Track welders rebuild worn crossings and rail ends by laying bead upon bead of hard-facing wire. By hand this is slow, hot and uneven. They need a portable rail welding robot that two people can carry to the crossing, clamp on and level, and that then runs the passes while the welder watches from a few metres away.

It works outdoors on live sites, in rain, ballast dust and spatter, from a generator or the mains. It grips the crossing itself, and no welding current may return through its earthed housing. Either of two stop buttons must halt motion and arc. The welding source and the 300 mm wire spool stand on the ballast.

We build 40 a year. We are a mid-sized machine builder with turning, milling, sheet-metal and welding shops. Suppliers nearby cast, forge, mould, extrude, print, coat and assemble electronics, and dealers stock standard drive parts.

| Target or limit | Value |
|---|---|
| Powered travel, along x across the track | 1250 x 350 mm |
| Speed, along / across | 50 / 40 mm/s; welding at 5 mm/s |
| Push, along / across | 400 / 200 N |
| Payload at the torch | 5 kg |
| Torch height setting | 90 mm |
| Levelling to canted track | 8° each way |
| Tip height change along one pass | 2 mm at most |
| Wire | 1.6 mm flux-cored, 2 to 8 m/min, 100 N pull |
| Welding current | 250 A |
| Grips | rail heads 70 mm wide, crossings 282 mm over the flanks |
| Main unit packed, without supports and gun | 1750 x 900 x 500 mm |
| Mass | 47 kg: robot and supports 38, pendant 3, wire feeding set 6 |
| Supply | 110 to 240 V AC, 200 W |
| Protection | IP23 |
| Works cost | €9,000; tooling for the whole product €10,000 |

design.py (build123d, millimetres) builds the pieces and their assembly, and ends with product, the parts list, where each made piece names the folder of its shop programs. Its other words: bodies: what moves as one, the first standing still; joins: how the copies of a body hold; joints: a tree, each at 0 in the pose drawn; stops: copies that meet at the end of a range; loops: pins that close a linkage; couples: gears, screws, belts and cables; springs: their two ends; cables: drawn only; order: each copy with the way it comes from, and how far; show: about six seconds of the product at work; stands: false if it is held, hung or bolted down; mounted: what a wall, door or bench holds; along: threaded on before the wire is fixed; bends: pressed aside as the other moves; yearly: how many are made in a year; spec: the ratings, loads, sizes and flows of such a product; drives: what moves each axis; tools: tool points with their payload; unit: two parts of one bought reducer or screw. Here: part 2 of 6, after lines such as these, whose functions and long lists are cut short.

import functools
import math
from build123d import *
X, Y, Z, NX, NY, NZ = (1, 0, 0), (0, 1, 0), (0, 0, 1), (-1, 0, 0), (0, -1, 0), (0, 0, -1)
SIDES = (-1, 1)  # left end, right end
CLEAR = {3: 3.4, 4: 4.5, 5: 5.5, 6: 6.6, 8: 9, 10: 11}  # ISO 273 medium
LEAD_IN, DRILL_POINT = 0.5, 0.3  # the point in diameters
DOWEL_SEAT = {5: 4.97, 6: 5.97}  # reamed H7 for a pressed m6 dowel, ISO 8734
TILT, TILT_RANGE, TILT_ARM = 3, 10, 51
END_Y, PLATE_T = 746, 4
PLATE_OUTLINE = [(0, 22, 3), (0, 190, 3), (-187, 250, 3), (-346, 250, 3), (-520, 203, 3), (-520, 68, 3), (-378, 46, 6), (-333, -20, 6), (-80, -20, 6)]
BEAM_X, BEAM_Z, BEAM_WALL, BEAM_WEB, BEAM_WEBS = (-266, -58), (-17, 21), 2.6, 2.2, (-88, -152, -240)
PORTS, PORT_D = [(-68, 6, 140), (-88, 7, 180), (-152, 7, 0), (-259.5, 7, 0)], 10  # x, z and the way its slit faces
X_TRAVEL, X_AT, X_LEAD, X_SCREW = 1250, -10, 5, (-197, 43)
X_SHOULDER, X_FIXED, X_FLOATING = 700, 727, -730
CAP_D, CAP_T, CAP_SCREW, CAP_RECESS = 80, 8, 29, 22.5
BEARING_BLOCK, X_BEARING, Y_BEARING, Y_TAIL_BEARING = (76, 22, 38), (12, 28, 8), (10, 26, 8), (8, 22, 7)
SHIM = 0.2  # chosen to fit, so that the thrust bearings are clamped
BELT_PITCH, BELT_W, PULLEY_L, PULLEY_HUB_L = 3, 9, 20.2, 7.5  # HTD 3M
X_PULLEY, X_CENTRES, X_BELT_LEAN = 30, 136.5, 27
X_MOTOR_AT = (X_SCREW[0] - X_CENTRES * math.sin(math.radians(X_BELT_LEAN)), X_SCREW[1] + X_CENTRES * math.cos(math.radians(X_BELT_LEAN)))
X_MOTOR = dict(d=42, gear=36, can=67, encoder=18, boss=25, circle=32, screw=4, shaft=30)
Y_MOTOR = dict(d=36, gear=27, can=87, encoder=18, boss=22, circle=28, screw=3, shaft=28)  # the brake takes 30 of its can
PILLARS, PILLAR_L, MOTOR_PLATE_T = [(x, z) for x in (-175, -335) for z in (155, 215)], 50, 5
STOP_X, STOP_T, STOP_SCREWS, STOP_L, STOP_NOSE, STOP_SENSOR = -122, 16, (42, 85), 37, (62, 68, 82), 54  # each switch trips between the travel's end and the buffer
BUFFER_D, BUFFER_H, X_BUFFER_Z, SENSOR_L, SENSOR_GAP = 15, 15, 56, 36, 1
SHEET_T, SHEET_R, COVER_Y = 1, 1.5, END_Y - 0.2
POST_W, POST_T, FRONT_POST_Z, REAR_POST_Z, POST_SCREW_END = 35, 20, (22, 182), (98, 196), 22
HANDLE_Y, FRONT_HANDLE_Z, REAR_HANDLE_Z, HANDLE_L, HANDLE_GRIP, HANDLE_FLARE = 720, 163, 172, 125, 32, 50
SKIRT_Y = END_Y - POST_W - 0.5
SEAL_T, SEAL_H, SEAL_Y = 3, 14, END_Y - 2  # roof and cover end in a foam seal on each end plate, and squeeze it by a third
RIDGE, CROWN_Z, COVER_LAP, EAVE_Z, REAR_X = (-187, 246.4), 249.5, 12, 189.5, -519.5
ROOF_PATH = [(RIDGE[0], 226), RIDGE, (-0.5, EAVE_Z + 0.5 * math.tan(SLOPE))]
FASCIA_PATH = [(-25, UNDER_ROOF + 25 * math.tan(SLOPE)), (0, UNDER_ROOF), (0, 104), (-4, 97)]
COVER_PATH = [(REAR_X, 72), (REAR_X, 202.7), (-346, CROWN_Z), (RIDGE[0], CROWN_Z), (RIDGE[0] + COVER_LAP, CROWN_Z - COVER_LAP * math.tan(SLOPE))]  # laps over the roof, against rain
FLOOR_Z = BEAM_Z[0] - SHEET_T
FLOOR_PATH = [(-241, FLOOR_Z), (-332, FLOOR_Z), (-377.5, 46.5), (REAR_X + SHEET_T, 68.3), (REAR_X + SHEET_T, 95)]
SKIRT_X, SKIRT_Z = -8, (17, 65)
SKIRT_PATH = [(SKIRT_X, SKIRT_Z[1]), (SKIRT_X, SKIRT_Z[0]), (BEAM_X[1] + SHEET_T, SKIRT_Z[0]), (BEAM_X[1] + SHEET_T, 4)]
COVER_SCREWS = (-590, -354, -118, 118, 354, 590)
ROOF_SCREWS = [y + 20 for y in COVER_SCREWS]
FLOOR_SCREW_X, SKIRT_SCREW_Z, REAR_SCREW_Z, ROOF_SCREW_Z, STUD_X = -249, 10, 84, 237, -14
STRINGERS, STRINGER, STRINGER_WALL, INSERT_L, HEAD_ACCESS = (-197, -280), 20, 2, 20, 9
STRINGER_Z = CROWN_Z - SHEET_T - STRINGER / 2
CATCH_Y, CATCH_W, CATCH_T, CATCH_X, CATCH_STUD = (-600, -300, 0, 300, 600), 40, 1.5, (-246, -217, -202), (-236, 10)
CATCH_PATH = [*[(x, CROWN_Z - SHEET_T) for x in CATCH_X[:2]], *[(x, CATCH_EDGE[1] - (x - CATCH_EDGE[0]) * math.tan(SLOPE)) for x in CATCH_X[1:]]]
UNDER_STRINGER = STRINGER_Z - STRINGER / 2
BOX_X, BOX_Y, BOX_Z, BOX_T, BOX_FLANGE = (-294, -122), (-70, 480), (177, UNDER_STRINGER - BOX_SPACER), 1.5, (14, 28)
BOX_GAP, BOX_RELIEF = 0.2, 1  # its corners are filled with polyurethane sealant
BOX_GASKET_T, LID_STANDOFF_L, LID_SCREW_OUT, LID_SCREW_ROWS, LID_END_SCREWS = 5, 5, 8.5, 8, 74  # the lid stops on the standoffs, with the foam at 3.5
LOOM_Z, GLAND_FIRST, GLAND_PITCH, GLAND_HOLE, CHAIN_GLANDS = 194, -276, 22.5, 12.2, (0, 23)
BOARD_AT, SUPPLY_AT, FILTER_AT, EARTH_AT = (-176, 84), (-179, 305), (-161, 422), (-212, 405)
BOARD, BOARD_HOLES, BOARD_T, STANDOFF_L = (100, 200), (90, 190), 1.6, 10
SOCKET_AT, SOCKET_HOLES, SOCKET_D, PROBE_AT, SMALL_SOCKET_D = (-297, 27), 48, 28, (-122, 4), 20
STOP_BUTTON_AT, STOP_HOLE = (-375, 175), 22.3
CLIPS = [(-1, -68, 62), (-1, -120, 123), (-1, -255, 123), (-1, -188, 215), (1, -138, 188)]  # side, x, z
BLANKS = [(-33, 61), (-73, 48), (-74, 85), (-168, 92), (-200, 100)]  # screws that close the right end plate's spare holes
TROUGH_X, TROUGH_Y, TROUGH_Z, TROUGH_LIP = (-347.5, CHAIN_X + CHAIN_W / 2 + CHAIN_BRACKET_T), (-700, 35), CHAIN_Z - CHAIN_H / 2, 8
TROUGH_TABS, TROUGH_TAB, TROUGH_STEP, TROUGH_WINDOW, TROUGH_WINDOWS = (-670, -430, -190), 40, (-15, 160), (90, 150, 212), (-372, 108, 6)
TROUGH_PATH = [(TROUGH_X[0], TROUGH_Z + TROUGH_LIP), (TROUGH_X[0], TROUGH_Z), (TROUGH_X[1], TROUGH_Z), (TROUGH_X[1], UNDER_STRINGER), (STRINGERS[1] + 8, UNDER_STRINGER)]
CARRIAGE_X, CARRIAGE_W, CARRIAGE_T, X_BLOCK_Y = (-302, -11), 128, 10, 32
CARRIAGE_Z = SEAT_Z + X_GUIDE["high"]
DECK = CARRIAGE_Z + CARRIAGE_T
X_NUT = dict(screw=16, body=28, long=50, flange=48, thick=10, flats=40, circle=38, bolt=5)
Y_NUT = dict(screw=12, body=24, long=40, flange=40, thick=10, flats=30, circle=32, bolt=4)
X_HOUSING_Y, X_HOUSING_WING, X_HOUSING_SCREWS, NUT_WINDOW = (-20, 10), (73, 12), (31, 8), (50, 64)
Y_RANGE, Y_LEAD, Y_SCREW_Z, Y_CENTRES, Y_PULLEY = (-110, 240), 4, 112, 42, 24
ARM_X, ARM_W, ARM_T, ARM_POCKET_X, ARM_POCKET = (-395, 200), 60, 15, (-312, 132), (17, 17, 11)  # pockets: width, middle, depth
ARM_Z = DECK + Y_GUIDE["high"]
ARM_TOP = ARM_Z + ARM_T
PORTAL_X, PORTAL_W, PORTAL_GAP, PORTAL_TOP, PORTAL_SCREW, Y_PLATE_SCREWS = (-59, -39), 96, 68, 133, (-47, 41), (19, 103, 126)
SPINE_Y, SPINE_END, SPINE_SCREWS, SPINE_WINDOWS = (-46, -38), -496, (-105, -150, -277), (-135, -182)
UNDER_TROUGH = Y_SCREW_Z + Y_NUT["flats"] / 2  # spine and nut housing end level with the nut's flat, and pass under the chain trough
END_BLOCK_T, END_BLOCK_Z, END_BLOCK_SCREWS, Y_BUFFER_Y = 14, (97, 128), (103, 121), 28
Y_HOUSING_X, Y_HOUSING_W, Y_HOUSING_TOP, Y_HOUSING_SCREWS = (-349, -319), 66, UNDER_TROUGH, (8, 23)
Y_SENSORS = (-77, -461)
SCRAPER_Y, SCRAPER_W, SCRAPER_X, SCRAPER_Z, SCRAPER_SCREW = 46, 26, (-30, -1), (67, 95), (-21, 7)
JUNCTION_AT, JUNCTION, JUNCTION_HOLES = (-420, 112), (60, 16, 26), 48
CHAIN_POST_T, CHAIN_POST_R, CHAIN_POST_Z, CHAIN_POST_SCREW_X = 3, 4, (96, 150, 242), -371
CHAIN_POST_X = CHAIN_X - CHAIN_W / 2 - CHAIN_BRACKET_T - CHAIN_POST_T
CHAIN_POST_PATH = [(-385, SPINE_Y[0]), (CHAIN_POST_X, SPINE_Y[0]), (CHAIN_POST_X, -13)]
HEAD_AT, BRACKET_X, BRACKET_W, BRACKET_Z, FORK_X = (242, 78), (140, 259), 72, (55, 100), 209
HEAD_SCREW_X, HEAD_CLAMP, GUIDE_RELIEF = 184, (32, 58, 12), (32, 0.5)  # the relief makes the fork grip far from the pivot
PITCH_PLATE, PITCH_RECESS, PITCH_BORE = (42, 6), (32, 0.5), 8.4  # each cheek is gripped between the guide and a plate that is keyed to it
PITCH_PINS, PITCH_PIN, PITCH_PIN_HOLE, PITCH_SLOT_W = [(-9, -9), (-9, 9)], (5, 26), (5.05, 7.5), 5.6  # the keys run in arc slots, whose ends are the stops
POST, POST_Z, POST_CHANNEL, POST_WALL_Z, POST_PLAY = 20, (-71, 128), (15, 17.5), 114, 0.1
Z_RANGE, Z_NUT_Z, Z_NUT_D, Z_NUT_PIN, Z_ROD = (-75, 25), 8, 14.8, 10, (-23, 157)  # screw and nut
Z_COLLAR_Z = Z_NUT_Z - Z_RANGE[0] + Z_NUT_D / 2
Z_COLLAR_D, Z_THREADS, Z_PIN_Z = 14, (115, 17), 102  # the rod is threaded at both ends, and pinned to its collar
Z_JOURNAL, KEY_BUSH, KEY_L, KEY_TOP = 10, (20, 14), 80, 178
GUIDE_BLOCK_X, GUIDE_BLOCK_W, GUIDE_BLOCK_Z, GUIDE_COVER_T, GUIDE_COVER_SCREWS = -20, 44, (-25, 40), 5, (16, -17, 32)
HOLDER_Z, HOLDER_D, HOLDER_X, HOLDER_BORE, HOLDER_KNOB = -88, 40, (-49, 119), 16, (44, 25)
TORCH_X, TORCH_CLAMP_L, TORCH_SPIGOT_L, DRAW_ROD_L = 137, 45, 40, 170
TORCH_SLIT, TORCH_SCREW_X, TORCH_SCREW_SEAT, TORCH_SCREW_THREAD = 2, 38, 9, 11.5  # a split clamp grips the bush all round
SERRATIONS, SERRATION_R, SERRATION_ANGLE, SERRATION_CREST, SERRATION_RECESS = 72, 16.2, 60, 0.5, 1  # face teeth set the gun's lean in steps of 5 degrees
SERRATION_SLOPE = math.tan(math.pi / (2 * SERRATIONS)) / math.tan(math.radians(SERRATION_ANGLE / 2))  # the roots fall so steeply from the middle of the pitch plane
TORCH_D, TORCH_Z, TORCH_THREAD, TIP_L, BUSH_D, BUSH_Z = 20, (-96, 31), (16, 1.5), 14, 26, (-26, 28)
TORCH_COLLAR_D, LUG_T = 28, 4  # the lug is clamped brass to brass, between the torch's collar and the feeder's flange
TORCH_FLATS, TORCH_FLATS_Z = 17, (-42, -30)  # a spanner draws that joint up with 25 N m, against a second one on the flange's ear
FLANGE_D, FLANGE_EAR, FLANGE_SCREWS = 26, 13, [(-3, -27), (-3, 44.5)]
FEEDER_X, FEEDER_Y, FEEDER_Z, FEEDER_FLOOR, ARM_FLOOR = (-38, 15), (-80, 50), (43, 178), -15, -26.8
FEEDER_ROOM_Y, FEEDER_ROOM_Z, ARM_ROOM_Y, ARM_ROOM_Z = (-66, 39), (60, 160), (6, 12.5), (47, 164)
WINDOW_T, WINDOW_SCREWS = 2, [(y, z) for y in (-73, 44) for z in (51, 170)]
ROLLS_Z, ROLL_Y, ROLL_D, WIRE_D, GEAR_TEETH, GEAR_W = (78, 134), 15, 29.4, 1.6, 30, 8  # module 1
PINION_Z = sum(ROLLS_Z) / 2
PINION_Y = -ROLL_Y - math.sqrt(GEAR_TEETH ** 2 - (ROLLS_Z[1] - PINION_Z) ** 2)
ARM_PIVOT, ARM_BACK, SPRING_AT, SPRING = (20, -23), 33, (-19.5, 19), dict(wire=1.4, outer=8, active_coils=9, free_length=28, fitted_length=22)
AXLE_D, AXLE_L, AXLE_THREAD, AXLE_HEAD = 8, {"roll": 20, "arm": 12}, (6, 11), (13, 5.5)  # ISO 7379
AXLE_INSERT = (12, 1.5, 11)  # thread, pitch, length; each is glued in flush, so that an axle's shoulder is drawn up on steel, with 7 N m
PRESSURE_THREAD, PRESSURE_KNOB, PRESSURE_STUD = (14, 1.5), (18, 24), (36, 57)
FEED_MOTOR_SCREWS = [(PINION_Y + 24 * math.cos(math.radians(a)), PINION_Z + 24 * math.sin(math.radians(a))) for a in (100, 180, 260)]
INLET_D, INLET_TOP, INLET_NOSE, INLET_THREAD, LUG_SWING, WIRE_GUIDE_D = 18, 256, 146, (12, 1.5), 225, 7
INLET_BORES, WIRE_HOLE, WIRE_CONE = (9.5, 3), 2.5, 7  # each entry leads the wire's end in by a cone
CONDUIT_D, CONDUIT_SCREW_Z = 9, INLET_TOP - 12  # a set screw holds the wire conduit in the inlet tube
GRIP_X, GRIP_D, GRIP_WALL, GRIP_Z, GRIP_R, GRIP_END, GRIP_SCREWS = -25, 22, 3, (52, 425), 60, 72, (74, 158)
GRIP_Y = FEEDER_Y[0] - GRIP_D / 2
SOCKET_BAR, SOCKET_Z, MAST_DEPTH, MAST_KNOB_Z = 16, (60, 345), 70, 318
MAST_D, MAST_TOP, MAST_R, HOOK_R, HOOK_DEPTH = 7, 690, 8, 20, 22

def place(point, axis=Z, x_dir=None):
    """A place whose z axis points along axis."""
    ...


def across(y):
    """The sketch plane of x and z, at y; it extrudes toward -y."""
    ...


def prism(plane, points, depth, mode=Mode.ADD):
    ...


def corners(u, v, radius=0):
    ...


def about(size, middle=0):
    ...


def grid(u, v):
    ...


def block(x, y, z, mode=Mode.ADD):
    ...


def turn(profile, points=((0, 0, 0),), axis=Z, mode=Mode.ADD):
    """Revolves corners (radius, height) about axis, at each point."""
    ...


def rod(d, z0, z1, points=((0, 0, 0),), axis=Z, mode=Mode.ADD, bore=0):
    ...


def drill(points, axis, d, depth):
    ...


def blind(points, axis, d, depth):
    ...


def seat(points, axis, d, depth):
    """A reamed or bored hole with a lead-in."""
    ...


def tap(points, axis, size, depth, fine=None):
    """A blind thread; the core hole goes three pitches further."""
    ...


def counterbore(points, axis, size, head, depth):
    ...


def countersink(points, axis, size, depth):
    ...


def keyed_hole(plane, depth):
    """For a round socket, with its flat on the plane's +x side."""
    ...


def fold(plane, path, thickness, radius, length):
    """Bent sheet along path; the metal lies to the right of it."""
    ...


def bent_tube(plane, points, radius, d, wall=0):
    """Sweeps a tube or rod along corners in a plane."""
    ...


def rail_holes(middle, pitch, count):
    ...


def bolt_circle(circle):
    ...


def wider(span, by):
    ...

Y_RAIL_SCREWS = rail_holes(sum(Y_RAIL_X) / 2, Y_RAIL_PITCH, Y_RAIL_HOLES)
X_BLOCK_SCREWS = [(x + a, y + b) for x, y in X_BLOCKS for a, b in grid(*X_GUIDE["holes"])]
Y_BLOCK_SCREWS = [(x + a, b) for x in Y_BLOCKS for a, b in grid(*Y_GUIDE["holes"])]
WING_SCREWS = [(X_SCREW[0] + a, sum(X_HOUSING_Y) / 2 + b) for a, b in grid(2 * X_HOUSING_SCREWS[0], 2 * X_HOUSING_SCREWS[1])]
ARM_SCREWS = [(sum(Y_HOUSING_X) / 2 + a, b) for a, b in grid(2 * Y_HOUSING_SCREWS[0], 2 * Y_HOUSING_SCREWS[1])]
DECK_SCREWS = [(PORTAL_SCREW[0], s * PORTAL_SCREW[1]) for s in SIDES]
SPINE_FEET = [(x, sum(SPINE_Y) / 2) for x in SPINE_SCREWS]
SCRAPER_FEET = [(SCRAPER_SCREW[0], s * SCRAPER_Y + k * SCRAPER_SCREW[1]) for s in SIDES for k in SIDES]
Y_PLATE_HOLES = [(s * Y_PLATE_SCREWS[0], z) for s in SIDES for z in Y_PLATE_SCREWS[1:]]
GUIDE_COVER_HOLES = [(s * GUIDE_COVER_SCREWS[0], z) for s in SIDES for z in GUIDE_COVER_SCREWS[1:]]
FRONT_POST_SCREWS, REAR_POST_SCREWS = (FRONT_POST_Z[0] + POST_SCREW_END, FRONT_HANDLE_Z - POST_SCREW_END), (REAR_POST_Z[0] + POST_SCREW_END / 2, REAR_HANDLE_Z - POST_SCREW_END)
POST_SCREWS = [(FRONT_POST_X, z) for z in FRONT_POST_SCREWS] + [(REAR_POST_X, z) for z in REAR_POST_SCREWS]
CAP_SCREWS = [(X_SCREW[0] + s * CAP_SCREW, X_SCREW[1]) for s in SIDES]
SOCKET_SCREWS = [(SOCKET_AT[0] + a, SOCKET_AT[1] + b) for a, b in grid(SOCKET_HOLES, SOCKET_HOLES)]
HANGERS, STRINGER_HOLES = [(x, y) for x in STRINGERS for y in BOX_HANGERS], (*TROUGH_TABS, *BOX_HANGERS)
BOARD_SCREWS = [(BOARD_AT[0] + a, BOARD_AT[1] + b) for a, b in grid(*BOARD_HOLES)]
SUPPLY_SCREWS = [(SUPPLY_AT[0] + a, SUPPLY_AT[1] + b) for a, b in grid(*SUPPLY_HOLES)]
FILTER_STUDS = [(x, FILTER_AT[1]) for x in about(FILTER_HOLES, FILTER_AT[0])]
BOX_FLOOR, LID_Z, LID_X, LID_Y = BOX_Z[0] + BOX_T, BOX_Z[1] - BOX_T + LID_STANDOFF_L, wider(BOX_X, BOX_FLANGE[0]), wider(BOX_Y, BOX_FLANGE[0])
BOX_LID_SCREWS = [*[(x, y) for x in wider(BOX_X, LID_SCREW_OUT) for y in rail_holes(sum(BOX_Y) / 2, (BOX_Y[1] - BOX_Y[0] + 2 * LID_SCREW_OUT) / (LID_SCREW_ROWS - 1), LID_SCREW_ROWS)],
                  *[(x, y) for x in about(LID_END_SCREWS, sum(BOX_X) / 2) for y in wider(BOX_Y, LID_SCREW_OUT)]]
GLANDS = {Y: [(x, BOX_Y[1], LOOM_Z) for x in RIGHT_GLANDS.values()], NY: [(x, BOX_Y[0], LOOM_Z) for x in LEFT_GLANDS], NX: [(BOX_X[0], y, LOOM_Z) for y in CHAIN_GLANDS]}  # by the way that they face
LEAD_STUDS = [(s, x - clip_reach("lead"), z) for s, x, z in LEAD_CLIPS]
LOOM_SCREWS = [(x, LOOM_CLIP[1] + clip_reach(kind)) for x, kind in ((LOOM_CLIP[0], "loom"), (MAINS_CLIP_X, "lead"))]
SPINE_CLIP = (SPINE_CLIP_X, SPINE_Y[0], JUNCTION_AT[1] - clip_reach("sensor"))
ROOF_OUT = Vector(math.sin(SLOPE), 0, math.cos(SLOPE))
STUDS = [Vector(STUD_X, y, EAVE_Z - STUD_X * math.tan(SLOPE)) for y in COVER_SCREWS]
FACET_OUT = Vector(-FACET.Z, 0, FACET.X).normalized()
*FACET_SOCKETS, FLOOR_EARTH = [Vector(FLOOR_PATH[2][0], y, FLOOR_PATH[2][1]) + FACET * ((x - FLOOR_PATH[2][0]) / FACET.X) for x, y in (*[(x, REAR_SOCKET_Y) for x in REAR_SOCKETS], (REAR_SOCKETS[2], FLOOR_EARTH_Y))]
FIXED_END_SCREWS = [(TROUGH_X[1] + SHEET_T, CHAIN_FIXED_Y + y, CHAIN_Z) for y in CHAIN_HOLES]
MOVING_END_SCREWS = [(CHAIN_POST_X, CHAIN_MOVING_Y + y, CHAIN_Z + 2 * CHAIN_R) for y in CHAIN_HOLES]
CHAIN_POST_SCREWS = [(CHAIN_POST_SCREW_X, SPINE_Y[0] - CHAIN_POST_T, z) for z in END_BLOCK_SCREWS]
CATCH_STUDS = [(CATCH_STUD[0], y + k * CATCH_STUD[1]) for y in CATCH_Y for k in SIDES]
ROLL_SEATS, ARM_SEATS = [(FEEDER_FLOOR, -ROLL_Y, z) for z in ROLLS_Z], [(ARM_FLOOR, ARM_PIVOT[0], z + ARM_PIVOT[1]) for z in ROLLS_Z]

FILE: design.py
def end_plate(side):
    def on(points):
        return [(x, side * PLATE_T, z) for x, z in points]
    inward = (0, -side, 0)
    with BuildPart() as plate:
        prism(across(max(0, side * PLATE_T)), PLATE_OUTLINE, PLATE_T)
        drill(on([p[:2] for p in PORTS]), inward, CLEAR[6], PLATE_T)
        drill(on([X_SCREW]), inward, X_BEARING[1] + 0.3, PLATE_T)
        drill(on([*CAP_SCREWS, *[(STOP_X, z) for z in STOP_SCREWS], *[(x, z) for s, x, z in CLIPS if s == side], *(PILLARS + BLANKS) * (side > 0)]), inward, CLEAR[5], PLATE_T)
        drill(on([(x, z) for s, x, z in LEAD_STUDS if s == side]), inward, 5, PLATE_T)
        drill(on([SOCKET_AT]), inward, SOCKET_D + 0.5, PLATE_T)
        drill(on(SOCKET_SCREWS), inward, CLEAR[4], PLATE_T)
        countersink(on([*POST_SCREWS, *[(x, STRINGER_Z) for x in STRINGERS]]), inward, 5, PLATE_T)
        if side > 0:
            drill(on([STOP_BUTTON_AT]), inward, STOP_HOLE, PLATE_T)
        else:
            keyed_hole(Plane(*on([PROBE_AT]), X, inward), PLATE_T)
    return plate.part


def make_left_end_plate():
    return end_plate(-1)


def make_right_end_plate():
    return end_plate(1)


def corner_post(span, handle_z, screws):
    with BuildPart() as post:
        block(about(POST_T), (-POST_W, 0), span)
        drill([(POST_T / 2, HANDLE_Y - END_Y, handle_z)], NX, 10, POST_T)
        tap([(0, 0, z) for z in screws], NY, 5, 13)
    return post.part


def make_front_post():
    return corner_post(FRONT_POST_Z, FRONT_HANDLE_Z, FRONT_POST_SCREWS)


def make_rear_post():
    return corner_post(REAR_POST_Z, REAR_HANDLE_Z, REAR_POST_SCREWS)


def make_stringer():
    with BuildPart() as tube:
        block(about(STRINGER), about(2 * END_Y), about(STRINGER))
        block(about(STRINGER - 2 * STRINGER_WALL), about(2 * END_Y), about(STRINGER - 2 * STRINGER_WALL), Mode.SUBTRACT)
        drill([(0, y, -STRINGER / 2) for y in STRINGER_HOLES], Z, CLEAR[4], STRINGER_WALL)
        drill([(0, y, STRINGER / 2) for y in STRINGER_HOLES], NZ, HEAD_ACCESS, STRINGER_WALL)
        drill([(STRINGER / 2, y, ROOF_SCREW_Z - STRINGER_Z) for y in ROOF_SCREWS], NX, CLEAR[4], STRINGER_WALL)
        drill([(-STRINGER / 2, y, ROOF_SCREW_Z - STRINGER_Z) for y in ROOF_SCREWS], X, HEAD_ACCESS, STRINGER_WALL)
    return tube.part


SEAL_ENDS = (FRONT_POST_Z[1] + 1, REAR_POST_Z[1] + 1)


def make_end_seal():
    front, eave, ridge, crown, rear, *_ = PLATE_OUTLINE
    with BuildPart() as seal:
        prism(across(SEAL_T / 2), PLATE_OUTLINE, SEAL_T)
        prism(across(SEAL_T / 2), [(front[0], BEAM_Z[0] - SEAL_H), *[(x, z - SEAL_H) for x, z, _ in (eave, ridge, crown, rear)], (rear[0], BEAM_Z[0] - SEAL_H)], SEAL_T, Mode.SUBTRACT)
        for span, top in zip(((front[0], ridge[0]), (crown[0], rear[0])), SEAL_ENDS):
            block(span, about(SEAL_T), (front[1], top), Mode.SUBTRACT)
        for x in STRINGERS:
            block(about(STRINGER, x), about(SEAL_T), about(STRINGER, STRINGER_Z), Mode.SUBTRACT)
    return seal.part


def make_roof():
    with BuildPart() as roof:
        fold(across(SEAL_Y), ROOF_PATH, SHEET_T, SHEET_R, 2 * SEAL_Y)
        drill([(RIDGE[0], y, ROOF_SCREW_Z) for y in ROOF_SCREWS], X, 5.4, SHEET_T)
        drill(STUDS, -ROOF_OUT, 4, SHEET_T)
    return roof.part


def make_service_cover():
    with BuildPart() as cover:
        fold(across(COVER_Y), COVER_PATH, SHEET_T, SHEET_R, 2 * COVER_Y)
        for s in SIDES:
            block((REAR_X, 0), (s * SEAL_Y, s * END_Y), (SEAL_ENDS[1], CROWN_Z), Mode.SUBTRACT)
        drill([(REAR_X, y, REAR_SCREW_Z) for y in COVER_SCREWS], X, 5, SHEET_T)
        drill([(REAR_X, s * HANDLE_Y, REAR_HANDLE_Z) for s in SIDES], X, CLEAR[10], SHEET_T)
        drill([(x, y, CROWN_Z) for x, y in CATCH_STUDS], NZ, 4, SHEET_T)
    return cover.part


def make_cover_catch():
    with BuildPart() as catch:
        fold(across(CATCH_W / 2), CATCH_PATH, CATCH_T, SHEET_R, CATCH_W)
        drill([(CATCH_STUD[0], s * CATCH_STUD[1], CROWN_Z - SHEET_T) for s in SIDES], NZ, CLEAR[4], CATCH_T)
    return catch.part


def make_fascia():
    knee, low = FASCIA_PATH[-2][1], FASCIA_PATH[-1][1]
    with BuildPart() as fascia:
        fold(across(COVER_Y), FASCIA_PATH, SHEET_T, SHEET_R, 2 * COVER_Y)
        for s in SIDES:
            block((-POST_T, 0), (s * SKIRT_Y, s * END_Y), (low, knee + 3), Mode.SUBTRACT)
            block((RIDGE[0], 0), (s * SEAL_Y, s * END_Y), (SEAL_ENDS[0], CROWN_Z), Mode.SUBTRACT)
        drill([p - ROOF_OUT * SHEET_T for p in STUDS], -ROOF_OUT, 5, SHEET_T)
        drill([(0, s * HANDLE_Y, FRONT_HANDLE_Z) for s in SIDES], NX, CLEAR[10], SHEET_T)
    return fascia.part


def make_skirt():
    with BuildPart() as skirt:
        fold(across(COVER_Y), SKIRT_PATH, SHEET_T, SHEET_R, 2 * COVER_Y)
        for s in SIDES:  # its bottom runs on under the posts
            block((SKIRT_X - 2 * SHEET_T - SHEET_R, 0), (s * SKIRT_Y, s * END_Y), SKIRT_Z, Mode.SUBTRACT)
        drill([(BEAM_X[1], y, SKIRT_SCREW_Z) for y in COVER_SCREWS], X, CLEAR[4], SHEET_T)
    return skirt.part


def make_floor():
    with BuildPart() as floor:
        fold(across(COVER_Y), FLOOR_PATH, SHEET_T, SHEET_R, 2 * COVER_Y)
        drill([(FLOOR_SCREW_X, y, FLOOR_Z) for y in COVER_SCREWS], Z, 5, SHEET_T)
        drill([(-322, y, FLOOR_Z) for y in COVER_SCREWS], Z, 6, SHEET_T)  # drains
        drill([(REAR_X + SHEET_T, y, REAR_SCREW_Z) for y in COVER_SCREWS], X, 5.4, SHEET_T)
        for p in FACET_SOCKETS:
            keyed_hole(Plane(p, Y, -FACET_OUT), SHEET_T)
        drill([FLOOR_EARTH], -FACET_OUT, 4, SHEET_T)  # the earth stud; its thread and a pad of 12 round it are masked from the powder
    return floor.part


def hat(span, flange):
    """Across the box, from the edge of one flange to that of the other."""
    (a, b), top = wider(span, -BOX_T), BOX_Z[1]
    return [(span[0] - flange, top), (a, top), (a, BOX_FLOOR), (b, BOX_FLOOR), (b, top), (span[1] + flange, top)]


def make_electrics_box():
    (side, end), inset, past, top = BOX_FLANGE, BOX_T + SHEET_R + BOX_RELIEF, SHEET_R + BOX_RELIEF, BOX_Z[1]
    (x0, x1), (y0, y1), walls = wider(BOX_X, -inset), wider(BOX_Y, -inset), wider(BOX_Z, -inset)
    with BuildPart() as box:
        fold(across(y1), hat(BOX_X, side), BOX_T, SHEET_R, y1 - y0)
        fold(Plane.YZ.offset(x0), hat(BOX_Y, end), BOX_T, SHEET_R, x1 - x0)
        for s, x, y in zip(SIDES, BOX_X, BOX_Y):  # beyond the bends, walls and flanges reach into the corners
            block((x, x - s * BOX_T), wider(BOX_Y, -BOX_T - BOX_GAP), walls)
            block(wider(BOX_X, -BOX_T - BOX_GAP), (y, y - s * BOX_T), walls)
            block((x + s * past, x + s * side), wider(BOX_Y, past - BOX_GAP), (top - BOX_T, top))
            block(LID_X, (y + s * past, y + s * end), (top - BOX_T, top))
        for d, points, z in ((CLEAR[4], SUPPLY_SCREWS, BOX_FLOOR), (4, (*FILTER_STUDS, EARTH_AT), BOX_FLOOR), (4.2, BOARD_SCREWS, BOX_FLOOR), (4.2, BOX_LID_SCREWS, top), (5.4, HANGERS, top)):
            drill([(x, y, z) for x, y in points], NZ, d, BOX_T)
        for out, points in GLANDS.items():
            drill(points, -Vector(out), GLAND_HOLE, BOX_T)
    return box.part


def make_box_gasket():
    with BuildPart() as gasket:
        prism(Plane.XY, corners(LID_X, LID_Y, 2), BOX_GASKET_T)
        prism(Plane.XY, corners(BOX_X, BOX_Y, 4), BOX_GASKET_T, Mode.SUBTRACT)
        drill([(x, y, 0) for x, y in BOX_LID_SCREWS], Z, 4.4, BOX_GASKET_T)
    return gasket.part


def make_box_lid():
    with BuildPart() as lid:
        prism(Plane.XY, corners(LID_X, LID_Y, 2), SHEET_T)
        drill([(x, y, 0) for x, y in BOX_LID_SCREWS], Z, CLEAR[3], SHEET_T)
    return lid.part


def make_chain_trough():
    (left, right), (step_y, step_z), (long, *high), above = TROUGH_Y, TROUGH_STEP, TROUGH_WINDOW, (TROUGH_X[1], 0)
    edges = [left, *[y for tab in TROUGH_TABS for y in about(TROUGH_TAB, tab)], right]
    with BuildPart() as trough:
        fold(across(right), TROUGH_PATH, SHEET_T, SHEET_R, right - left)
        for gap in zip(edges[::2], edges[1::2]):
            block(above, gap, (UNDER_STRINGER - 6, UNDER_STRINGER), Mode.SUBTRACT)
        block(above, (step_y, right), (step_z, UNDER_STRINGER), Mode.SUBTRACT)
        for y in rail_holes(*TROUGH_WINDOWS):
            prism(Plane.YZ.offset(TROUGH_X[1]), corners(about(long, y), high, 12), SHEET_T, Mode.SUBTRACT)
        drill([(STRINGERS[1], y, UNDER_STRINGER) for y in TROUGH_TABS], NZ, CLEAR[4], SHEET_T)
        drill(FIXED_END_SCREWS, NX, CLEAR[4], SHEET_T)
    return trough.part


CAP_SPIGOT = END_Y + PLATE_T - X_FIXED - 2 * X_BEARING[2] - SHIM


def make_bearing_cap():
    r = (X_BEARING[1] - 0.05) / 2
    with BuildPart() as cap:
        turn([(CAP_RECESS / 2, -CAP_SPIGOT), (r - LEAD_IN, -CAP_SPIGOT), (r, LEAD_IN - CAP_SPIGOT), (r, 0), (CAP_D / 2, 0), (CAP_D / 2, CAP_T - 2), (CAP_D / 2 - 2, CAP_T), (0, CAP_T), (0, CAP_T - 3), (CAP_RECESS / 2, CAP_T - 3)])
        countersink([(s * CAP_SCREW, 0, CAP_T) for s in SIDES], NZ, 5, CAP_T)
    return cap.part


def make_bearing_block():
    wide, thick, high = BEARING_BLOCK
    with BuildPart() as part:
        prism(Plane.XY.offset(-thick), corners(about(wide), about(high), 8), thick)
        seat([(0, 0, 0)], NZ, X_BEARING[1], END_Y - X_FIXED)
        drill([(0, 0, 0)], NZ, 23, thick)
        drill([(s * CAP_SCREW, 0, 0) for s in SIDES], NZ, 5, thick)
    return part.part


def make_screw_spacer():
    with BuildPart() as spacer:
        rod(16.5, 0, X_FIXED - X_SHOULDER - PULLEY_L, bore=X_BEARING[0] + 0.1)
    return spacer.part


def make_stop_block():
    (nose, under, over), (low, high) = STOP_NOSE, STOP_SCREWS
    with BuildPart() as part:
        prism(Plane.YZ.offset(-STOP_T / 2), [(0, low - 8), (-16, low - 8, 4), (-STOP_L, low + 5, 4), (-STOP_L, under, 3.2), (-nose, under, 2), (-nose, over, 2), (-STOP_L, over, 6), (-20, high + 8, 4), (0, high + 8)], STOP_T)
        tap([(0, 0, z) for z in STOP_SCREWS], NY, 5, 13)
        tap([(0, -STOP_L, X_BUFFER_Z)], Y, 4, 11)
        drill([(0, -STOP_SENSOR, over)], NZ, 8, over - under)
    return part.part


def make_x_motor_plate():
    xs, zs = sorted({x for x, _ in PILLARS}), sorted({z for _, z in PILLARS})
    with BuildPart() as plate:
        prism(across(0), corners((xs[0] - 10, xs[1] + 10), (zs[0] - 14, zs[1] + 9), 8), MOTOR_PLATE_T)
        with BuildSketch(across(0)):
            with Locations(*PILLARS):
                SlotCenterToCenter(4, CLEAR[5], rotation=90 + X_BELT_LEAN)  # to tighten the belt
        extrude(amount=MOTOR_PLATE_T, mode=Mode.SUBTRACT)
        drill([(X_MOTOR_AT[0], 0, X_MOTOR_AT[1])], NY, X_MOTOR["boss"] + 0.1, MOTOR_PLATE_T)
        drill([(X_MOTOR_AT[0] + a, 0, X_MOTOR_AT[1] + b) for a, b in bolt_circle(X_MOTOR["circle"])], NY, CLEAR[4], MOTOR_PLATE_T)
        drill([(x, 0, z) for x, z in LOOM_SCREWS], NY, CLEAR[5], MOTOR_PLATE_T)
    return plate.part


def circuit_board(size, holes):
    with BuildPart() as board:
        block(about(size[0]), about(size[1]), (0, BOARD_T))
        drill([(a, b, 0) for a, b in grid(*holes)], Z, 3.2, BOARD_T)
    return board.part


def make_drive_board():
    return circuit_board(BOARD, BOARD_HOLES)


# ================================================================ carriage and arm
def make_carriage_plate():
    with BuildPart() as plate:
        under = Plane.XY.offset(CARRIAGE_Z)
        prism(under, corners(CARRIAGE_X, about(CARRIAGE_W), 4), CARRIAGE_T)
        prism(under, corners(about(NUT_WINDOW[0], X_SCREW[0]), about(NUT_WINDOW[1], -2), 5.2), CARRIAGE_T, Mode.SUBTRACT)
        counterbore([(x, y, DECK) for x, y in (*X_BLOCK_SCREWS, *WING_SCREWS)], NZ, 4, 4.4, CARRIAGE_T)
        counterbore([(x, y, CARRIAGE_Z) for x, y in Y_BLOCK_SCREWS], Z, 3, 3.4, CARRIAGE_T)
        counterbore([(x, y, CARRIAGE_Z) for x, y in (*DECK_SCREWS, *SPINE_FEET, *SCRAPER_FEET)], Z, 4, 4.4, CARRIAGE_T)
    return plate.part


def make_x_nut_housing():
    (y0, y1), (wing, thick), half, top = X_HOUSING_Y, X_HOUSING_WING, X_NUT["flange"] / 2, CARRIAGE_Z - X_SCREW[1]
    with BuildPart() as housing:
        block(about(2 * half), X_HOUSING_Y, (-19, 19))
        block(about(wing), X_HOUSING_Y, (top - thick, top))
        seat([(0, y1, 0)], NY, X_NUT["body"], y1 - y0)
        tap([(a, y1, b) for a, b in bolt_circle(X_NUT["circle"])], NY, 5, 12)
        drill([(x - X_SCREW[0], y, top) for x, y in WING_SCREWS], NZ, 4, thick)
    return housing.part


def make_portal():
    (rear, front), out, leg, under = PORTAL_X, PORTAL_W / 2, PORTAL_GAP / 2, ARM_TOP + 1.5
    with BuildPart() as portal:
        prism(Plane.YZ.offset(rear), [(-out, DECK), (-leg, DECK), (-leg, under, 5.2), (leg, under, 5.2), (leg, DECK), (out, DECK), (out, PORTAL_TOP, 10), (-out, PORTAL_TOP, 2)], front - rear)
        seat([(front, 0, Y_SCREW_Z)], NX, Y_BEARING[1], 2 * Y_BEARING[2] + SHIM)
        drill([(front, 0, Y_SCREW_Z)], NX, 21, front - rear)
        tap([(front, y, z) for y, z in Y_PLATE_HOLES], NX, 4, 9)
        tap([(rear, Y_BUFFER_Y, Y_SCREW_Z)], X, 4, 11)
        tap([(x, y, DECK) for x, y in DECK_SCREWS], Z, 4, 9)
    return portal.part

def make_y_motor_plate():
    motor_z = Y_SCREW_Z + Y_CENTRES
    with BuildPart() as plate:
        prism(Plane.YZ, [(-26, ARM_TOP + 2, 3), (26, ARM_TOP + 2, 3), (26, motor_z + 20, 18), (-26, motor_z + 20, 18)], MOTOR_PLATE_T)
        drill([(0, 0, Y_SCREW_Z)], X, 21, MOTOR_PLATE_T)
        drill([(0, 0, motor_z)], X, Y_MOTOR["boss"] + 0.1, MOTOR_PLATE_T)
        drill([(0, y, z) for y, z in Y_PLATE_HOLES], X, CLEAR[4], MOTOR_PLATE_T)
        drill([(0, a, motor_z + b) for a, b in grid(Y_MOTOR["circle"] / math.sqrt(2), Y_MOTOR["circle"] / math.sqrt(2))], X, CLEAR[3], MOTOR_PLATE_T)
    return plate.part


def make_spine():
    thick, front, knee, low = SPINE_Y[1] - SPINE_Y[0], PORTAL_X[0], CARRIAGE_X[0], END_BLOCK_Z[0] - 1
    with BuildPart() as spine:
        prism(across(SPINE_Y[1]), [(front, DECK), (knee, DECK), (knee - 40, low, 20), (SPINE_END, low), (SPINE_END, UNDER_TROUGH), (front, UNDER_TROUGH)], thick)
        drill([(x, SPINE_Y[1], 99) for x in SPINE_WINDOWS], NY, 38, thick)
        drill([(x, SPINE_Y[1], Y_SCREW_Z) for x in Y_SENSORS], NY, 8, thick)
        drill([(SPINE_END + END_BLOCK_T / 2, SPINE_Y[1], z) for z in END_BLOCK_SCREWS], NY, CLEAR[4], thick)
        drill([(JUNCTION_AT[0] + a, SPINE_Y[1], JUNCTION_AT[1]) for a in about(JUNCTION_HOLES)], NY, 4, thick)
        drill([(x, SPINE_Y[1], z) for x, _, z in CHAIN_POST_SCREWS], NY, 4, thick)
        drill([SPINE_CLIP], Y, 5, thick)
        tap([(x, y, DECK) for x, y in SPINE_FEET], Z, 4, 9)
    return spine.part


def make_chain_post():
    (low, knee, top), (rear, _), front = CHAIN_POST_Z, CHAIN_POST_PATH[0], CHAIN_POST_X + CHAIN_POST_T
    with BuildPart() as post:
        fold(Plane.XY.offset(low), CHAIN_POST_PATH, CHAIN_POST_T, CHAIN_POST_R, top - low)
        block((CHAIN_POST_X - CHAIN_POST_R - CHAIN_POST_T / 2, front), (SPINE_Y[0] - CHAIN_POST_T, 0), (low, knee), Mode.SUBTRACT)
        prism(across(SPINE_Y[0]), [(rear, top), (rear, top - 25), (rear + 25, top)], CHAIN_POST_T, Mode.SUBTRACT)
        drill(CHAIN_POST_SCREWS, Y, CLEAR[4], CHAIN_POST_T)
        drill(MOVING_END_SCREWS, X, CLEAR[4], CHAIN_POST_T)
    return post.part


def make_end_block():
    with BuildPart() as part:
        block((0, END_BLOCK_T), (SPINE_Y[1], Y_BUFFER_Y + 9), END_BLOCK_Z)
        seat([(0, 0, Y_SCREW_Z)], X, Y_TAIL_BEARING[1], END_BLOCK_T)
        drill([(0, Y_BUFFER_Y, Y_SCREW_Z)], X, 4, END_BLOCK_T)
        tap([(END_BLOCK_T / 2, SPINE_Y[1], z) for z in END_BLOCK_SCREWS], Y, 4, 10)
    return part.part


def make_y_nut_housing():
    rear, front = Y_HOUSING_X
    with BuildPart() as housing:
        block(Y_HOUSING_X, about(Y_HOUSING_W), (ARM_TOP, Y_HOUSING_TOP))
        seat([(rear, 0, Y_SCREW_Z)], X, Y_NUT["body"], front - rear)
        tap([(rear, a, Y_SCREW_Z + b) for a, b in bolt_circle(Y_NUT["circle"])], X, 4, 9)
        counterbore([(x, y, Y_HOUSING_TOP) for x, y in ARM_SCREWS], NZ, 4, 14, Y_HOUSING_TOP - ARM_TOP)
    return housing.part


def make_scraper():
    (rear, front), (under, top) = SCRAPER_X, SCRAPER_Z
    with BuildPart() as scraper:
        block((rear, CARRIAGE_X[1]), about(SCRAPER_W), (DECK, top))
        prism(Plane.XY.offset(under), [(rear, -SCRAPER_W / 2), (CARRIAGE_X[1] + 2, -SCRAPER_W / 2), (front, 4 - SCRAPER_W / 2), (front, SCRAPER_W / 2 - 4), (CARRIAGE_X[1] + 2, SCRAPER_W / 2), (rear, SCRAPER_W / 2)], top - under)
        tap([(SCRAPER_SCREW[0], s * SCRAPER_SCREW[1], DECK) for s in SIDES], Z, 4, 9)
    return scraper.part


def make_arm():
    rear, tip = ARM_X
    with BuildPart() as arm:
        prism(Plane.XY.offset(ARM_Z), [(rear, -ARM_W / 2), (tip, -ARM_W / 2, 7), (tip, ARM_W / 2, 7), (rear, ARM_W / 2)], ARM_T)
        for s in SIDES:
            prism(Plane.XY.offset(ARM_Z), corners(ARM_POCKET_X, about(ARM_POCKET[0], s * ARM_POCKET[1]), 6.2), ARM_POCKET[2], Mode.SUBTRACT)
        tap([(x, 0, ARM_Z) for x in Y_RAIL_SCREWS], Z, 3, 8)
        drill([(x, y, ARM_Z) for x, y in ARM_SCREWS], Z, 4, ARM_T)
        drill([(HEAD_SCREW_X, 0, ARM_Z)], Z, CLEAR[8], ARM_T)
    return arm.part


# ================================================================ head and holder
def make_head_bracket():
    (rear, front), (low, high), pin_r = BRACKET_X, BRACKET_Z, math.hypot(*PITCH_PINS[0])
    swing = TILT_RANGE - math.degrees((PITCH_SLOT_W - PITCH_PIN[0]) / 2 / pin_r)
    with BuildPart() as bracket:
        prism(across(BRACKET_W / 2), [(rear, low, 2), (front, low, 16), (front, high, 16), (rear, high)], BRACKET_W)
        prism(Plane.XY.offset(ARM_Z), corners((rear - 10, ARM_X[1]), about(ARM_W + 0.2), 6.2), high - ARM_Z, Mode.SUBTRACT)
        prism(Plane.XY.offset(low), corners((FORK_X, front + 10), about(GUIDE_BLOCK_W + 0.05), 6.2), high - low, Mode.SUBTRACT)
        drill([(HEAD_SCREW_X, 0, ARM_Z)], NZ, 8, ARM_Z - low)
        drill([(HEAD_AT[0], -BRACKET_W / 2, HEAD_AT[1])], Y, 8.2, BRACKET_W)
        with BuildSketch(across(BRACKET_W / 2)):
            for x, z in PITCH_PINS:
                with BuildLine(mode=Mode.PRIVATE) as middle:
                    CenterArc(HEAD_AT, pin_r, math.degrees(math.atan2(z, x)) - TILT - swing, 2 * swing)
                SlotArc(middle.wire(), PITCH_SLOT_W)
        extrude(amount=BRACKET_W, mode=Mode.SUBTRACT)
    return bracket.part


def make_head_clamp():
    long, wide, high = HEAD_CLAMP
    with BuildPart() as clamp:
        prism(Plane.XY, corners(about(long), about(wide + 2), 7), high)
        drill([(0, 0, 0)], Z, CLEAR[8], high)
    return clamp.part


def make_pitch_plate():
    (d, thick), (recess, deep) = PITCH_PLATE, PITCH_RECESS
    with BuildPart() as plate:
        turn([(PITCH_BORE / 2, deep), (recess / 2, deep), (recess / 2, 0), (d / 2, 0), (d / 2, thick - 1), (d / 2 - 1, thick), (PITCH_BORE / 2, thick)])
        drill([(x, z, 0) for x, z in PITCH_PINS], Z, DOWEL_SEAT[PITCH_PIN[0]], thick)
    return plate.part


GUIDE_FACE = POST / 2 + POST_PLAY / 2


def make_post_guide():
    with BuildPart() as guide:
        block((GUIDE_BLOCK_X, GUIDE_FACE), about(GUIDE_BLOCK_W), GUIDE_BLOCK_Z)
        block((-GUIDE_FACE, GUIDE_FACE), about(POST + POST_PLAY), GUIDE_BLOCK_Z, Mode.SUBTRACT)
        for s in SIDES:
            prism(Plane.YZ.offset(GUIDE_BLOCK_X), corners(about(20, s * (GUIDE_BLOCK_W / 2 + 10 - GUIDE_RELIEF[1])), about(GUIDE_RELIEF[0]), 6.5), GUIDE_FACE - GUIDE_BLOCK_X, Mode.SUBTRACT)
            blind([(x, s * GUIDE_BLOCK_W / 2, z) for x, z in PITCH_PINS], (0, -s, 0), *PITCH_PIN_HOLE)
        drill([(0, -GUIDE_BLOCK_W / 2, 0)], Y, 8, GUIDE_BLOCK_W)
        tap([(GUIDE_FACE, y, z) for y, z in GUIDE_COVER_HOLES], NX, 4, 9)
    return guide.part


def make_guide_cover():
    with BuildPart() as cover:
        prism(Plane.YZ, corners(about(GUIDE_BLOCK_W - 0.4), GUIDE_BLOCK_Z, 2), GUIDE_COVER_T)
        seat([(0, 0, Z_NUT_Z)], X, Z_NUT_PIN, GUIDE_COVER_T)
        countersink([(GUIDE_COVER_T, y, z) for y, z in GUIDE_COVER_HOLES], NX, 4, GUIDE_COVER_T)
    return cover.part


def make_post():
    (wide, deep), relief = POST_CHANNEL, 2.7
    bottom = Z_NUT_Z - Z_RANGE[1] - Z_NUT_D / 2
    with BuildPart() as post:
        block(about(POST), about(POST), POST_Z)
        with BuildSketch(Plane.YZ.offset(POST / 2)):
            with Locations((0, bottom + wide / 2)):
                Circle(wide / 2)
                Rectangle(wide, POST_WALL_Z - bottom - wide / 2, align=(Align.CENTER, Align.MIN))
            with Locations(*[(s * (wide / 2 - relief), POST_WALL_Z) for s in SIDES]):
                Circle(relief)
        extrude(amount=-deep, mode=Mode.SUBTRACT)
        seat([(0, 0, POST_Z[1])], NZ, Z_JOURNAL, POST_Z[1] - POST_WALL_Z)
        tap([(0, 0, POST_Z[0])], Z, 8, 13)
    return post.part


def make_height_nut():
    r, pin, back = Z_NUT_D / 2, (Z_NUT_PIN - 0.05) / 2, POST / 2 - POST_CHANNEL[1] + 0.2
    with BuildPart() as nut:
        turn([(0, back), (r - LEAD_IN, back), (r, back + LEAD_IN), (r, GUIDE_FACE), (pin, GUIDE_FACE), (pin, GUIDE_FACE + GUIDE_COVER_T - LEAD_IN), (pin - LEAD_IN, GUIDE_FACE + GUIDE_COVER_T), (0, GUIDE_FACE + GUIDE_COVER_T)])
        drill([(r, 0, 0)], NX, 8, Z_NUT_D)
    return nut.part


def make_height_rod():
    with BuildPart() as part:
        rod(8, *Z_ROD)
        drill([(4, 0, Z_PIN_Z)], NX, SPRING_PIN_D, 8)
    return part.part


def make_thrust_collar():
    with BuildPart() as collar:
        rod(Z_COLLAR_D, Z_COLLAR_Z, POST_WALL_Z, bore=8.1)
        drill([(Z_COLLAR_D / 2, 0, Z_PIN_Z)], NX, SPRING_PIN_D, Z_COLLAR_D)
    return collar.part


KEY_Z = POST_Z[1] + 0.2 + KEY_BUSH[1]


def make_key_bush():
    r, under = (Z_JOURNAL - 0.06) / 2, POST_Z[1] + 0.2
    with BuildPart() as bush:
        turn([(4.05, POST_WALL_Z), (r - 0.3, POST_WALL_Z), (r, POST_WALL_Z + 0.3), (r, under), (KEY_BUSH[0] / 2, under), (KEY_BUSH[0] / 2, KEY_Z), (4.05, KEY_Z)])
    return bush.part


HOLDER_FLAT, HOLDER_SCREW_SEAT = POST_Z[0] - HOLDER_Z, 12.5


def serrate(face, start):
    """Radial grooves in a face whose pitch plane is at this place."""
    with BuildPart(mode=Mode.PRIVATE) as groove:
        for r in (SERRATION_R - 1, HOLDER_D / 2 + 1):
            deep = r * SERRATION_SLOPE
            half_wide = (deep + 1.1 * SERRATION_CREST) * math.tan(math.radians(SERRATION_ANGLE / 2))
            with BuildSketch(Plane.YZ.offset(r)):
                Polygon((0, -deep), (half_wide, 1.1 * SERRATION_CREST), (-half_wide, 1.1 * SERRATION_CREST), align=None)
        loft(ruled=True)
    add([groove.part.moved(face * Rot(0, 0, 360 * (k + start) / SERRATIONS)) for k in range(SERRATIONS)], mode=Mode.SUBTRACT)


def make_holder_sleeve():
    (rear, front), r, bore = HOLDER_X, HOLDER_D / 2, HOLDER_BORE / 2
    crest, floor = front + SERRATION_CREST, front - SERRATION_RECESS
    with BuildPart() as sleeve:
        turn([(bore, rear), (r - 1, rear), (r, rear + 1), (r, crest), (SERRATION_R, crest), (SERRATION_R, floor), (bore + LEAD_IN, floor), (bore, floor - LEAD_IN)], axis=X)
        serrate(place((front, 0, 0), X, Y), 0)
        block(about(POST + 0.1), about(HOLDER_D), (HOLDER_FLAT, r), Mode.SUBTRACT)
        counterbore([(0, 0, -r)], Z, 8, r + HOLDER_SCREW_SEAT, HOLDER_D)
    return sleeve.part


def make_torch_clamp():
    r, spigot, torch = HOLDER_D / 2, (HOLDER_BORE - 0.05) / 2, TORCH_X - HOLDER_X[1]
    with BuildPart() as clamp:
        turn([(0, -TORCH_SPIGOT_L), (spigot - 1, -TORCH_SPIGOT_L), (spigot, 1 - TORCH_SPIGOT_L), (spigot, -SERRATION_CREST), (r, -SERRATION_CREST), (r, TORCH_CLAMP_L - 2), (r - 2, TORCH_CLAMP_L), (0, TORCH_CLAMP_L)], axis=X)
        rod(2 * SERRATION_R, -SERRATION_CREST, SERRATION_RECESS, axis=X, mode=Mode.SUBTRACT, bore=HOLDER_BORE + 0.4)
        serrate(place((0, 0, 0), NX, Y), 0.5)
        tap([(-TORCH_SPIGOT_L, 0, 0)], X, 8, 20)
        drill([(torch, 0, r)], NZ, BUSH_D, HOLDER_D)
        block((torch, TORCH_CLAMP_L), about(TORCH_SLIT), (-r, r), Mode.SUBTRACT)
        counterbore([(TORCH_SCREW_X, r, 0)], NY, 6, r - TORCH_SCREW_SEAT, r)
        tap([(TORCH_SCREW_X, -TORCH_SLIT / 2, 0)], NY, 6, TORCH_SCREW_THREAD)
    return clamp.part


def make_holder_knob():
    (d, high), spigot = HOLDER_KNOB, (HOLDER_BORE - 0.2) / 2
    with BuildPart() as knob:
        turn([(4, -6), (spigot - LEAD_IN, -6), (spigot, LEAD_IN - 6), (spigot, 0), (d / 2 - 4, 0), (d / 2, 4), (d / 2, high - 2), (d / 2 - 2, high), (7, high), (7, high - 8), (4, high - 8)])
    return knob.part


# ================================================================ gun
def threaded_end(size, pitch, shoulder, end):
    """Corners of a male thread with its relief, from a shoulder to its end."""
    way, r, root = math.copysign(1, end - shoulder), size / 2, size / 2 - 0.8 * pitch
    return [(root, shoulder), (root, shoulder + way * 3), (r, shoulder + way * 3), (r, end - way * 0.8 * pitch), (root, end)]


TORCH_BORE, TIP_THREAD_L = 6.8, 10


def make_torch_tube():
    (low, shoulder), top, r = TORCH_Z, FEEDER_ROOM_Z[0] - 1, TORCH_D / 2
    with BuildPart() as tube:
        turn([(4, low), (r - 3, low), (r, low + 8), (r, BUSH_Z[1]), (TORCH_COLLAR_D / 2, BUSH_Z[1]), (TORCH_COLLAR_D / 2, shoulder), *threaded_end(*TORCH_THREAD, shoulder, top),
              (4, top), (4, top - TIP_THREAD_L - 2), (TORCH_BORE / 2, top - TIP_THREAD_L - 2), (TORCH_BORE / 2, low + TIP_THREAD_L + 2), (4, low + TIP_THREAD_L + 2)])
        for s in SIDES:
            block((s * TORCH_FLATS / 2, s * r), about(TORCH_D), TORCH_FLATS_Z, Mode.SUBTRACT)
    return tube.part


def make_insulating_bush():
    (low, high), r, bore = BUSH_Z, (BUSH_D - 0.1) / 2, (TORCH_D + 0.1) / 2
    with BuildPart() as bush:
        turn([(bore, low), (r - 1, low), (r, low + 1), (r, HOLDER_D / 2), (r + 1.5, HOLDER_D / 2), (r + 1.5, high), (bore, high)])
    return bush.part


FLANGE_Z = (TORCH_Z[1] + LUG_T, FEEDER_Z[0])


def make_feeder_flange():
    (x, near), (_, far) = FLANGE_SCREWS
    low, high = FLANGE_Z
    with BuildPart() as flange:
        with BuildSketch(Plane.XY.offset(low)) as shape:
            Circle(FLANGE_D / 2)
            with Locations((x, (near + far) / 2)):
                RectangleRounded(FLANGE_EAR, far - near + FLANGE_EAR - 2, 3)
            fillet(shape.vertices().sort_by_distance((0, 0, 0))[:4], 5.2)
        extrude(amount=high - low)
        drill([(0, 0, low)], Z, TORCH_THREAD[0], high - low)
        drill([(a, b, low) for a, b in FLANGE_SCREWS], Z, CLEAR[5], high - low)
        drill([(FLANGE_D / 2, 0, sum(FLANGE_Z) / 2)], NX, 4, FLANGE_D / 2)
    return flange.part


def make_feeder_body():
    (back, front), (left, right), (low, high) = FEEDER_X, FEEDER_ROOM_Y, FEEDER_ROOM_Z
    (inner, step), (bottom, top), r = ARM_ROOM_Y, ARM_ROOM_Z, 5.2
    with BuildPart() as body:
        prism(Plane.YZ.offset(back), corners(FEEDER_Y, FEEDER_Z, 10), front - back)
        side = [(step, low), (step, bottom, r), (right, bottom, r), (right, top, r), (step + 4, top, r), (step, high)]
        prism(Plane.YZ.offset(FEEDER_FLOOR), [(left, high, 8), (left, low, 8), *side], front - FEEDER_FLOOR, Mode.SUBTRACT)
        prism(Plane.YZ.offset(ARM_FLOOR), [(inner, high - 6, r), (inner, low + 7, r), *side], FEEDER_FLOOR - ARM_FLOOR, Mode.SUBTRACT)
        drill([(FEEDER_FLOOR, PINION_Y, PINION_Z)], NX, 14, FEEDER_FLOOR - back)
        drill([(FEEDER_FLOOR, PINION_Y, PINION_Z)], NX, GEAR_TEETH + 4, 1)  # relief behind the pinion
        counterbore([(FEEDER_FLOOR, y, z) for y, z in FEED_MOTOR_SCREWS], NX, 5, 10, FEEDER_FLOOR - back)
        tap(ROLL_SEATS, NX, AXLE_INSERT[0], AXLE_INSERT[2] + 2, AXLE_INSERT[1])
        drill(ARM_SEATS, NX, AXLE_INSERT[0], ARM_FLOOR - back)
        drill([(FEEDER_FLOOR, 0, PINION_Z)], NX, WIRE_GUIDE_D, FEEDER_FLOOR - back)
        tap([(front, y, z) for y, z in WINDOW_SCREWS], NX, 4, 10)
        drill([(0, 0, FEEDER_Z[0])], Z, TORCH_THREAD[0] + 0.2, low - FEEDER_Z[0])
        tap([(x, y, FEEDER_Z[0]) for x, y in FLANGE_SCREWS], Z, 5, 13.5)
        drill([(0, 0, FEEDER_Z[1])], NZ, INLET_THREAD[0], FEEDER_Z[1] - high)
        drill([(SPRING_AT[0], FEEDER_Y[1], z + SPRING_AT[1]) for z in ROLLS_Z], NY, PRESSURE_THREAD[0], FEEDER_Y[1] - right + 1)
        tap([(GRIP_X, FEEDER_Y[0], z) for z in GRIP_SCREWS], Y, 6, 14)
    return body.part


def make_axle_insert():
    (size, pitch, long), bore = AXLE_INSERT, AXLE_THREAD[0] / 2
    with BuildPart() as insert:
        turn([(bore, -long), (size / 2 - 0.8 * pitch, -long), (size / 2, 0.8 * pitch - long), (size / 2, 0), (bore, 0)])
    return insert.part


def make_feeder_window():
    with BuildPart() as window:
        prism(Plane.YZ, corners(FEEDER_Y, FEEDER_Z, 10), WINDOW_T)
        drill([(0, y, z) for y, z in WINDOW_SCREWS], X, CLEAR[4], WINDOW_T)
    return window.part


def make_pressure_arm():
    (y, z), thick = ARM_PIVOT, FEEDER_FLOOR - ARM_FLOOR
    with BuildPart() as arm:
        prism(Plane.YZ.offset(ARM_FLOOR), [(7.5, -5, 6), (y - 6.5, -15, 8), (y - 6.5, z - 6.5, 6), (y + 6.5, z - 6.5, 6), (ARM_BACK, 0, 10), (ARM_BACK, SPRING_AT[1] + 6.5, 2), (ARM_BACK - 9, SPRING_AT[1] + 6.5, 3), (7.5, 6, 6)], thick)
        drill([(FEEDER_FLOOR, ROLL_Y, 0)], NX, 6, thick)
        drill([(FEEDER_FLOOR, y, z)], NX, AXLE_D + 0.05, thick)
    return arm.part


def make_pressure_knob():
    (d, high), (tip, shoulder), bore = PRESSURE_KNOB, PRESSURE_STUD, (SPRING["outer"] + 0.5) / 2
    floor = ARM_BACK + SPRING["fitted_length"]
    with BuildPart() as knob:
        turn([(0, shoulder + high), (d / 2 - 1, shoulder + high), (d / 2, shoulder + high - 1), (d / 2, shoulder), *threaded_end(*PRESSURE_THREAD, shoulder, tip), (bore, tip), (bore, floor), (0, floor)])
    return knob.part


def make_pressure_spring():
    with BuildPart() as spring:
        rod(SPRING["outer"], 0, SPRING["fitted_length"], bore=SPRING["outer"] - 2 * SPRING["wire"])
    return spring.part


def make_wire_guide():
    r = (WIRE_GUIDE_D + 0.06) / 2  # knurled and pressed in
    with BuildPart() as guide:
        turn([(0, FEEDER_FLOOR - 12), (r - 0.4, FEEDER_FLOOR - 12), (r, FEEDER_FLOOR - 11), (r, FEEDER_FLOOR), (5, FEEDER_FLOOR), (5, 5), (4, 6), (0, 6)])
        for s in SIDES:
            turn([(0, 0), (WIRE_CONE / 2, 0), (WIRE_HOLE / 2, (WIRE_CONE - WIRE_HOLE) / 2), (WIRE_HOLE / 2, 5), (0, 5)], [(5 * s, 0, 0)], (-s, 0, 0), Mode.SUBTRACT)
    return guide.part


def make_inlet_tube():
    r, shoulder, end, (seat_r, bore) = INLET_D / 2, FEEDER_Z[1], FEEDER_ROOM_Z[1] + 1, [d / 2 for d in INLET_BORES]
    with BuildPart() as tube:
        turn([(seat_r, INLET_TOP), (r - 1, INLET_TOP), (r, INLET_TOP - 1), (r, shoulder), *threaded_end(*INLET_THREAD, shoulder, end), (3, end), (3, INLET_NOSE), (bore, INLET_NOSE),
              (bore, shoulder + 2 - 2 * DRILL_POINT * (seat_r - bore)), (seat_r, shoulder + 2)])
        drill([(0, r, CONDUIT_SCREW_Z)], NY, 4, r)
    return tube.part


def make_gun_handle():
    with BuildPart() as handle:
        bent_tube(Plane.YZ, [(GRIP_Y, GRIP_Z[0]), (GRIP_Y, GRIP_Z[1]), (GRIP_END, GRIP_Z[1])], GRIP_R, GRIP_D, GRIP_WALL)
        drill([(0, FEEDER_Y[0], z) for z in GRIP_SCREWS], NY, CLEAR[6], GRIP_D)
    return handle.part


def make_mast_socket():
    with BuildPart() as socket:
        block(about(SOCKET_BAR), about(SOCKET_BAR), SOCKET_Z)
        drill([(0, 0, SOCKET_Z[1])], NZ, MAST_D + 0.3, MAST_DEPTH)
        drill([(0, -SOCKET_BAR / 2, z) for z in GRIP_SCREWS], Y, CLEAR[6], SOCKET_BAR)
        drill([(0, -SOCKET_BAR / 2, MAST_KNOB_Z)], Y, 4, SOCKET_BAR / 2)
    return socket.part


MAST_FOOT, HOOK_Z = SOCKET_Z[1] - MAST_DEPTH, MAST_TOP - HOOK_DEPTH


def make_cable_mast():
    far = 2 * MAST_R + 2 * HOOK_R
    with BuildPart() as mast:
        with BuildLine(Plane.YZ):
            Line((0, MAST_FOOT), (0, MAST_TOP))
            ThreePointArc((0, MAST_TOP), (MAST_R, MAST_TOP + MAST_R), (2 * MAST_R, MAST_TOP))
            Line((2 * MAST_R, MAST_TOP), (2 * MAST_R, HOOK_Z))
            ThreePointArc((2 * MAST_R, HOOK_Z), (far - HOOK_R, HOOK_Z - HOOK_R), (far, HOOK_Z))
            Line((far, HOOK_Z), (far, MAST_TOP))
        with BuildSketch(Plane.XY.offset(MAST_FOOT)):
            Circle(MAST_D / 2)
        sweep()
    return mast.part


# ================================================================ pendant
LOOP_GAP = 0.4
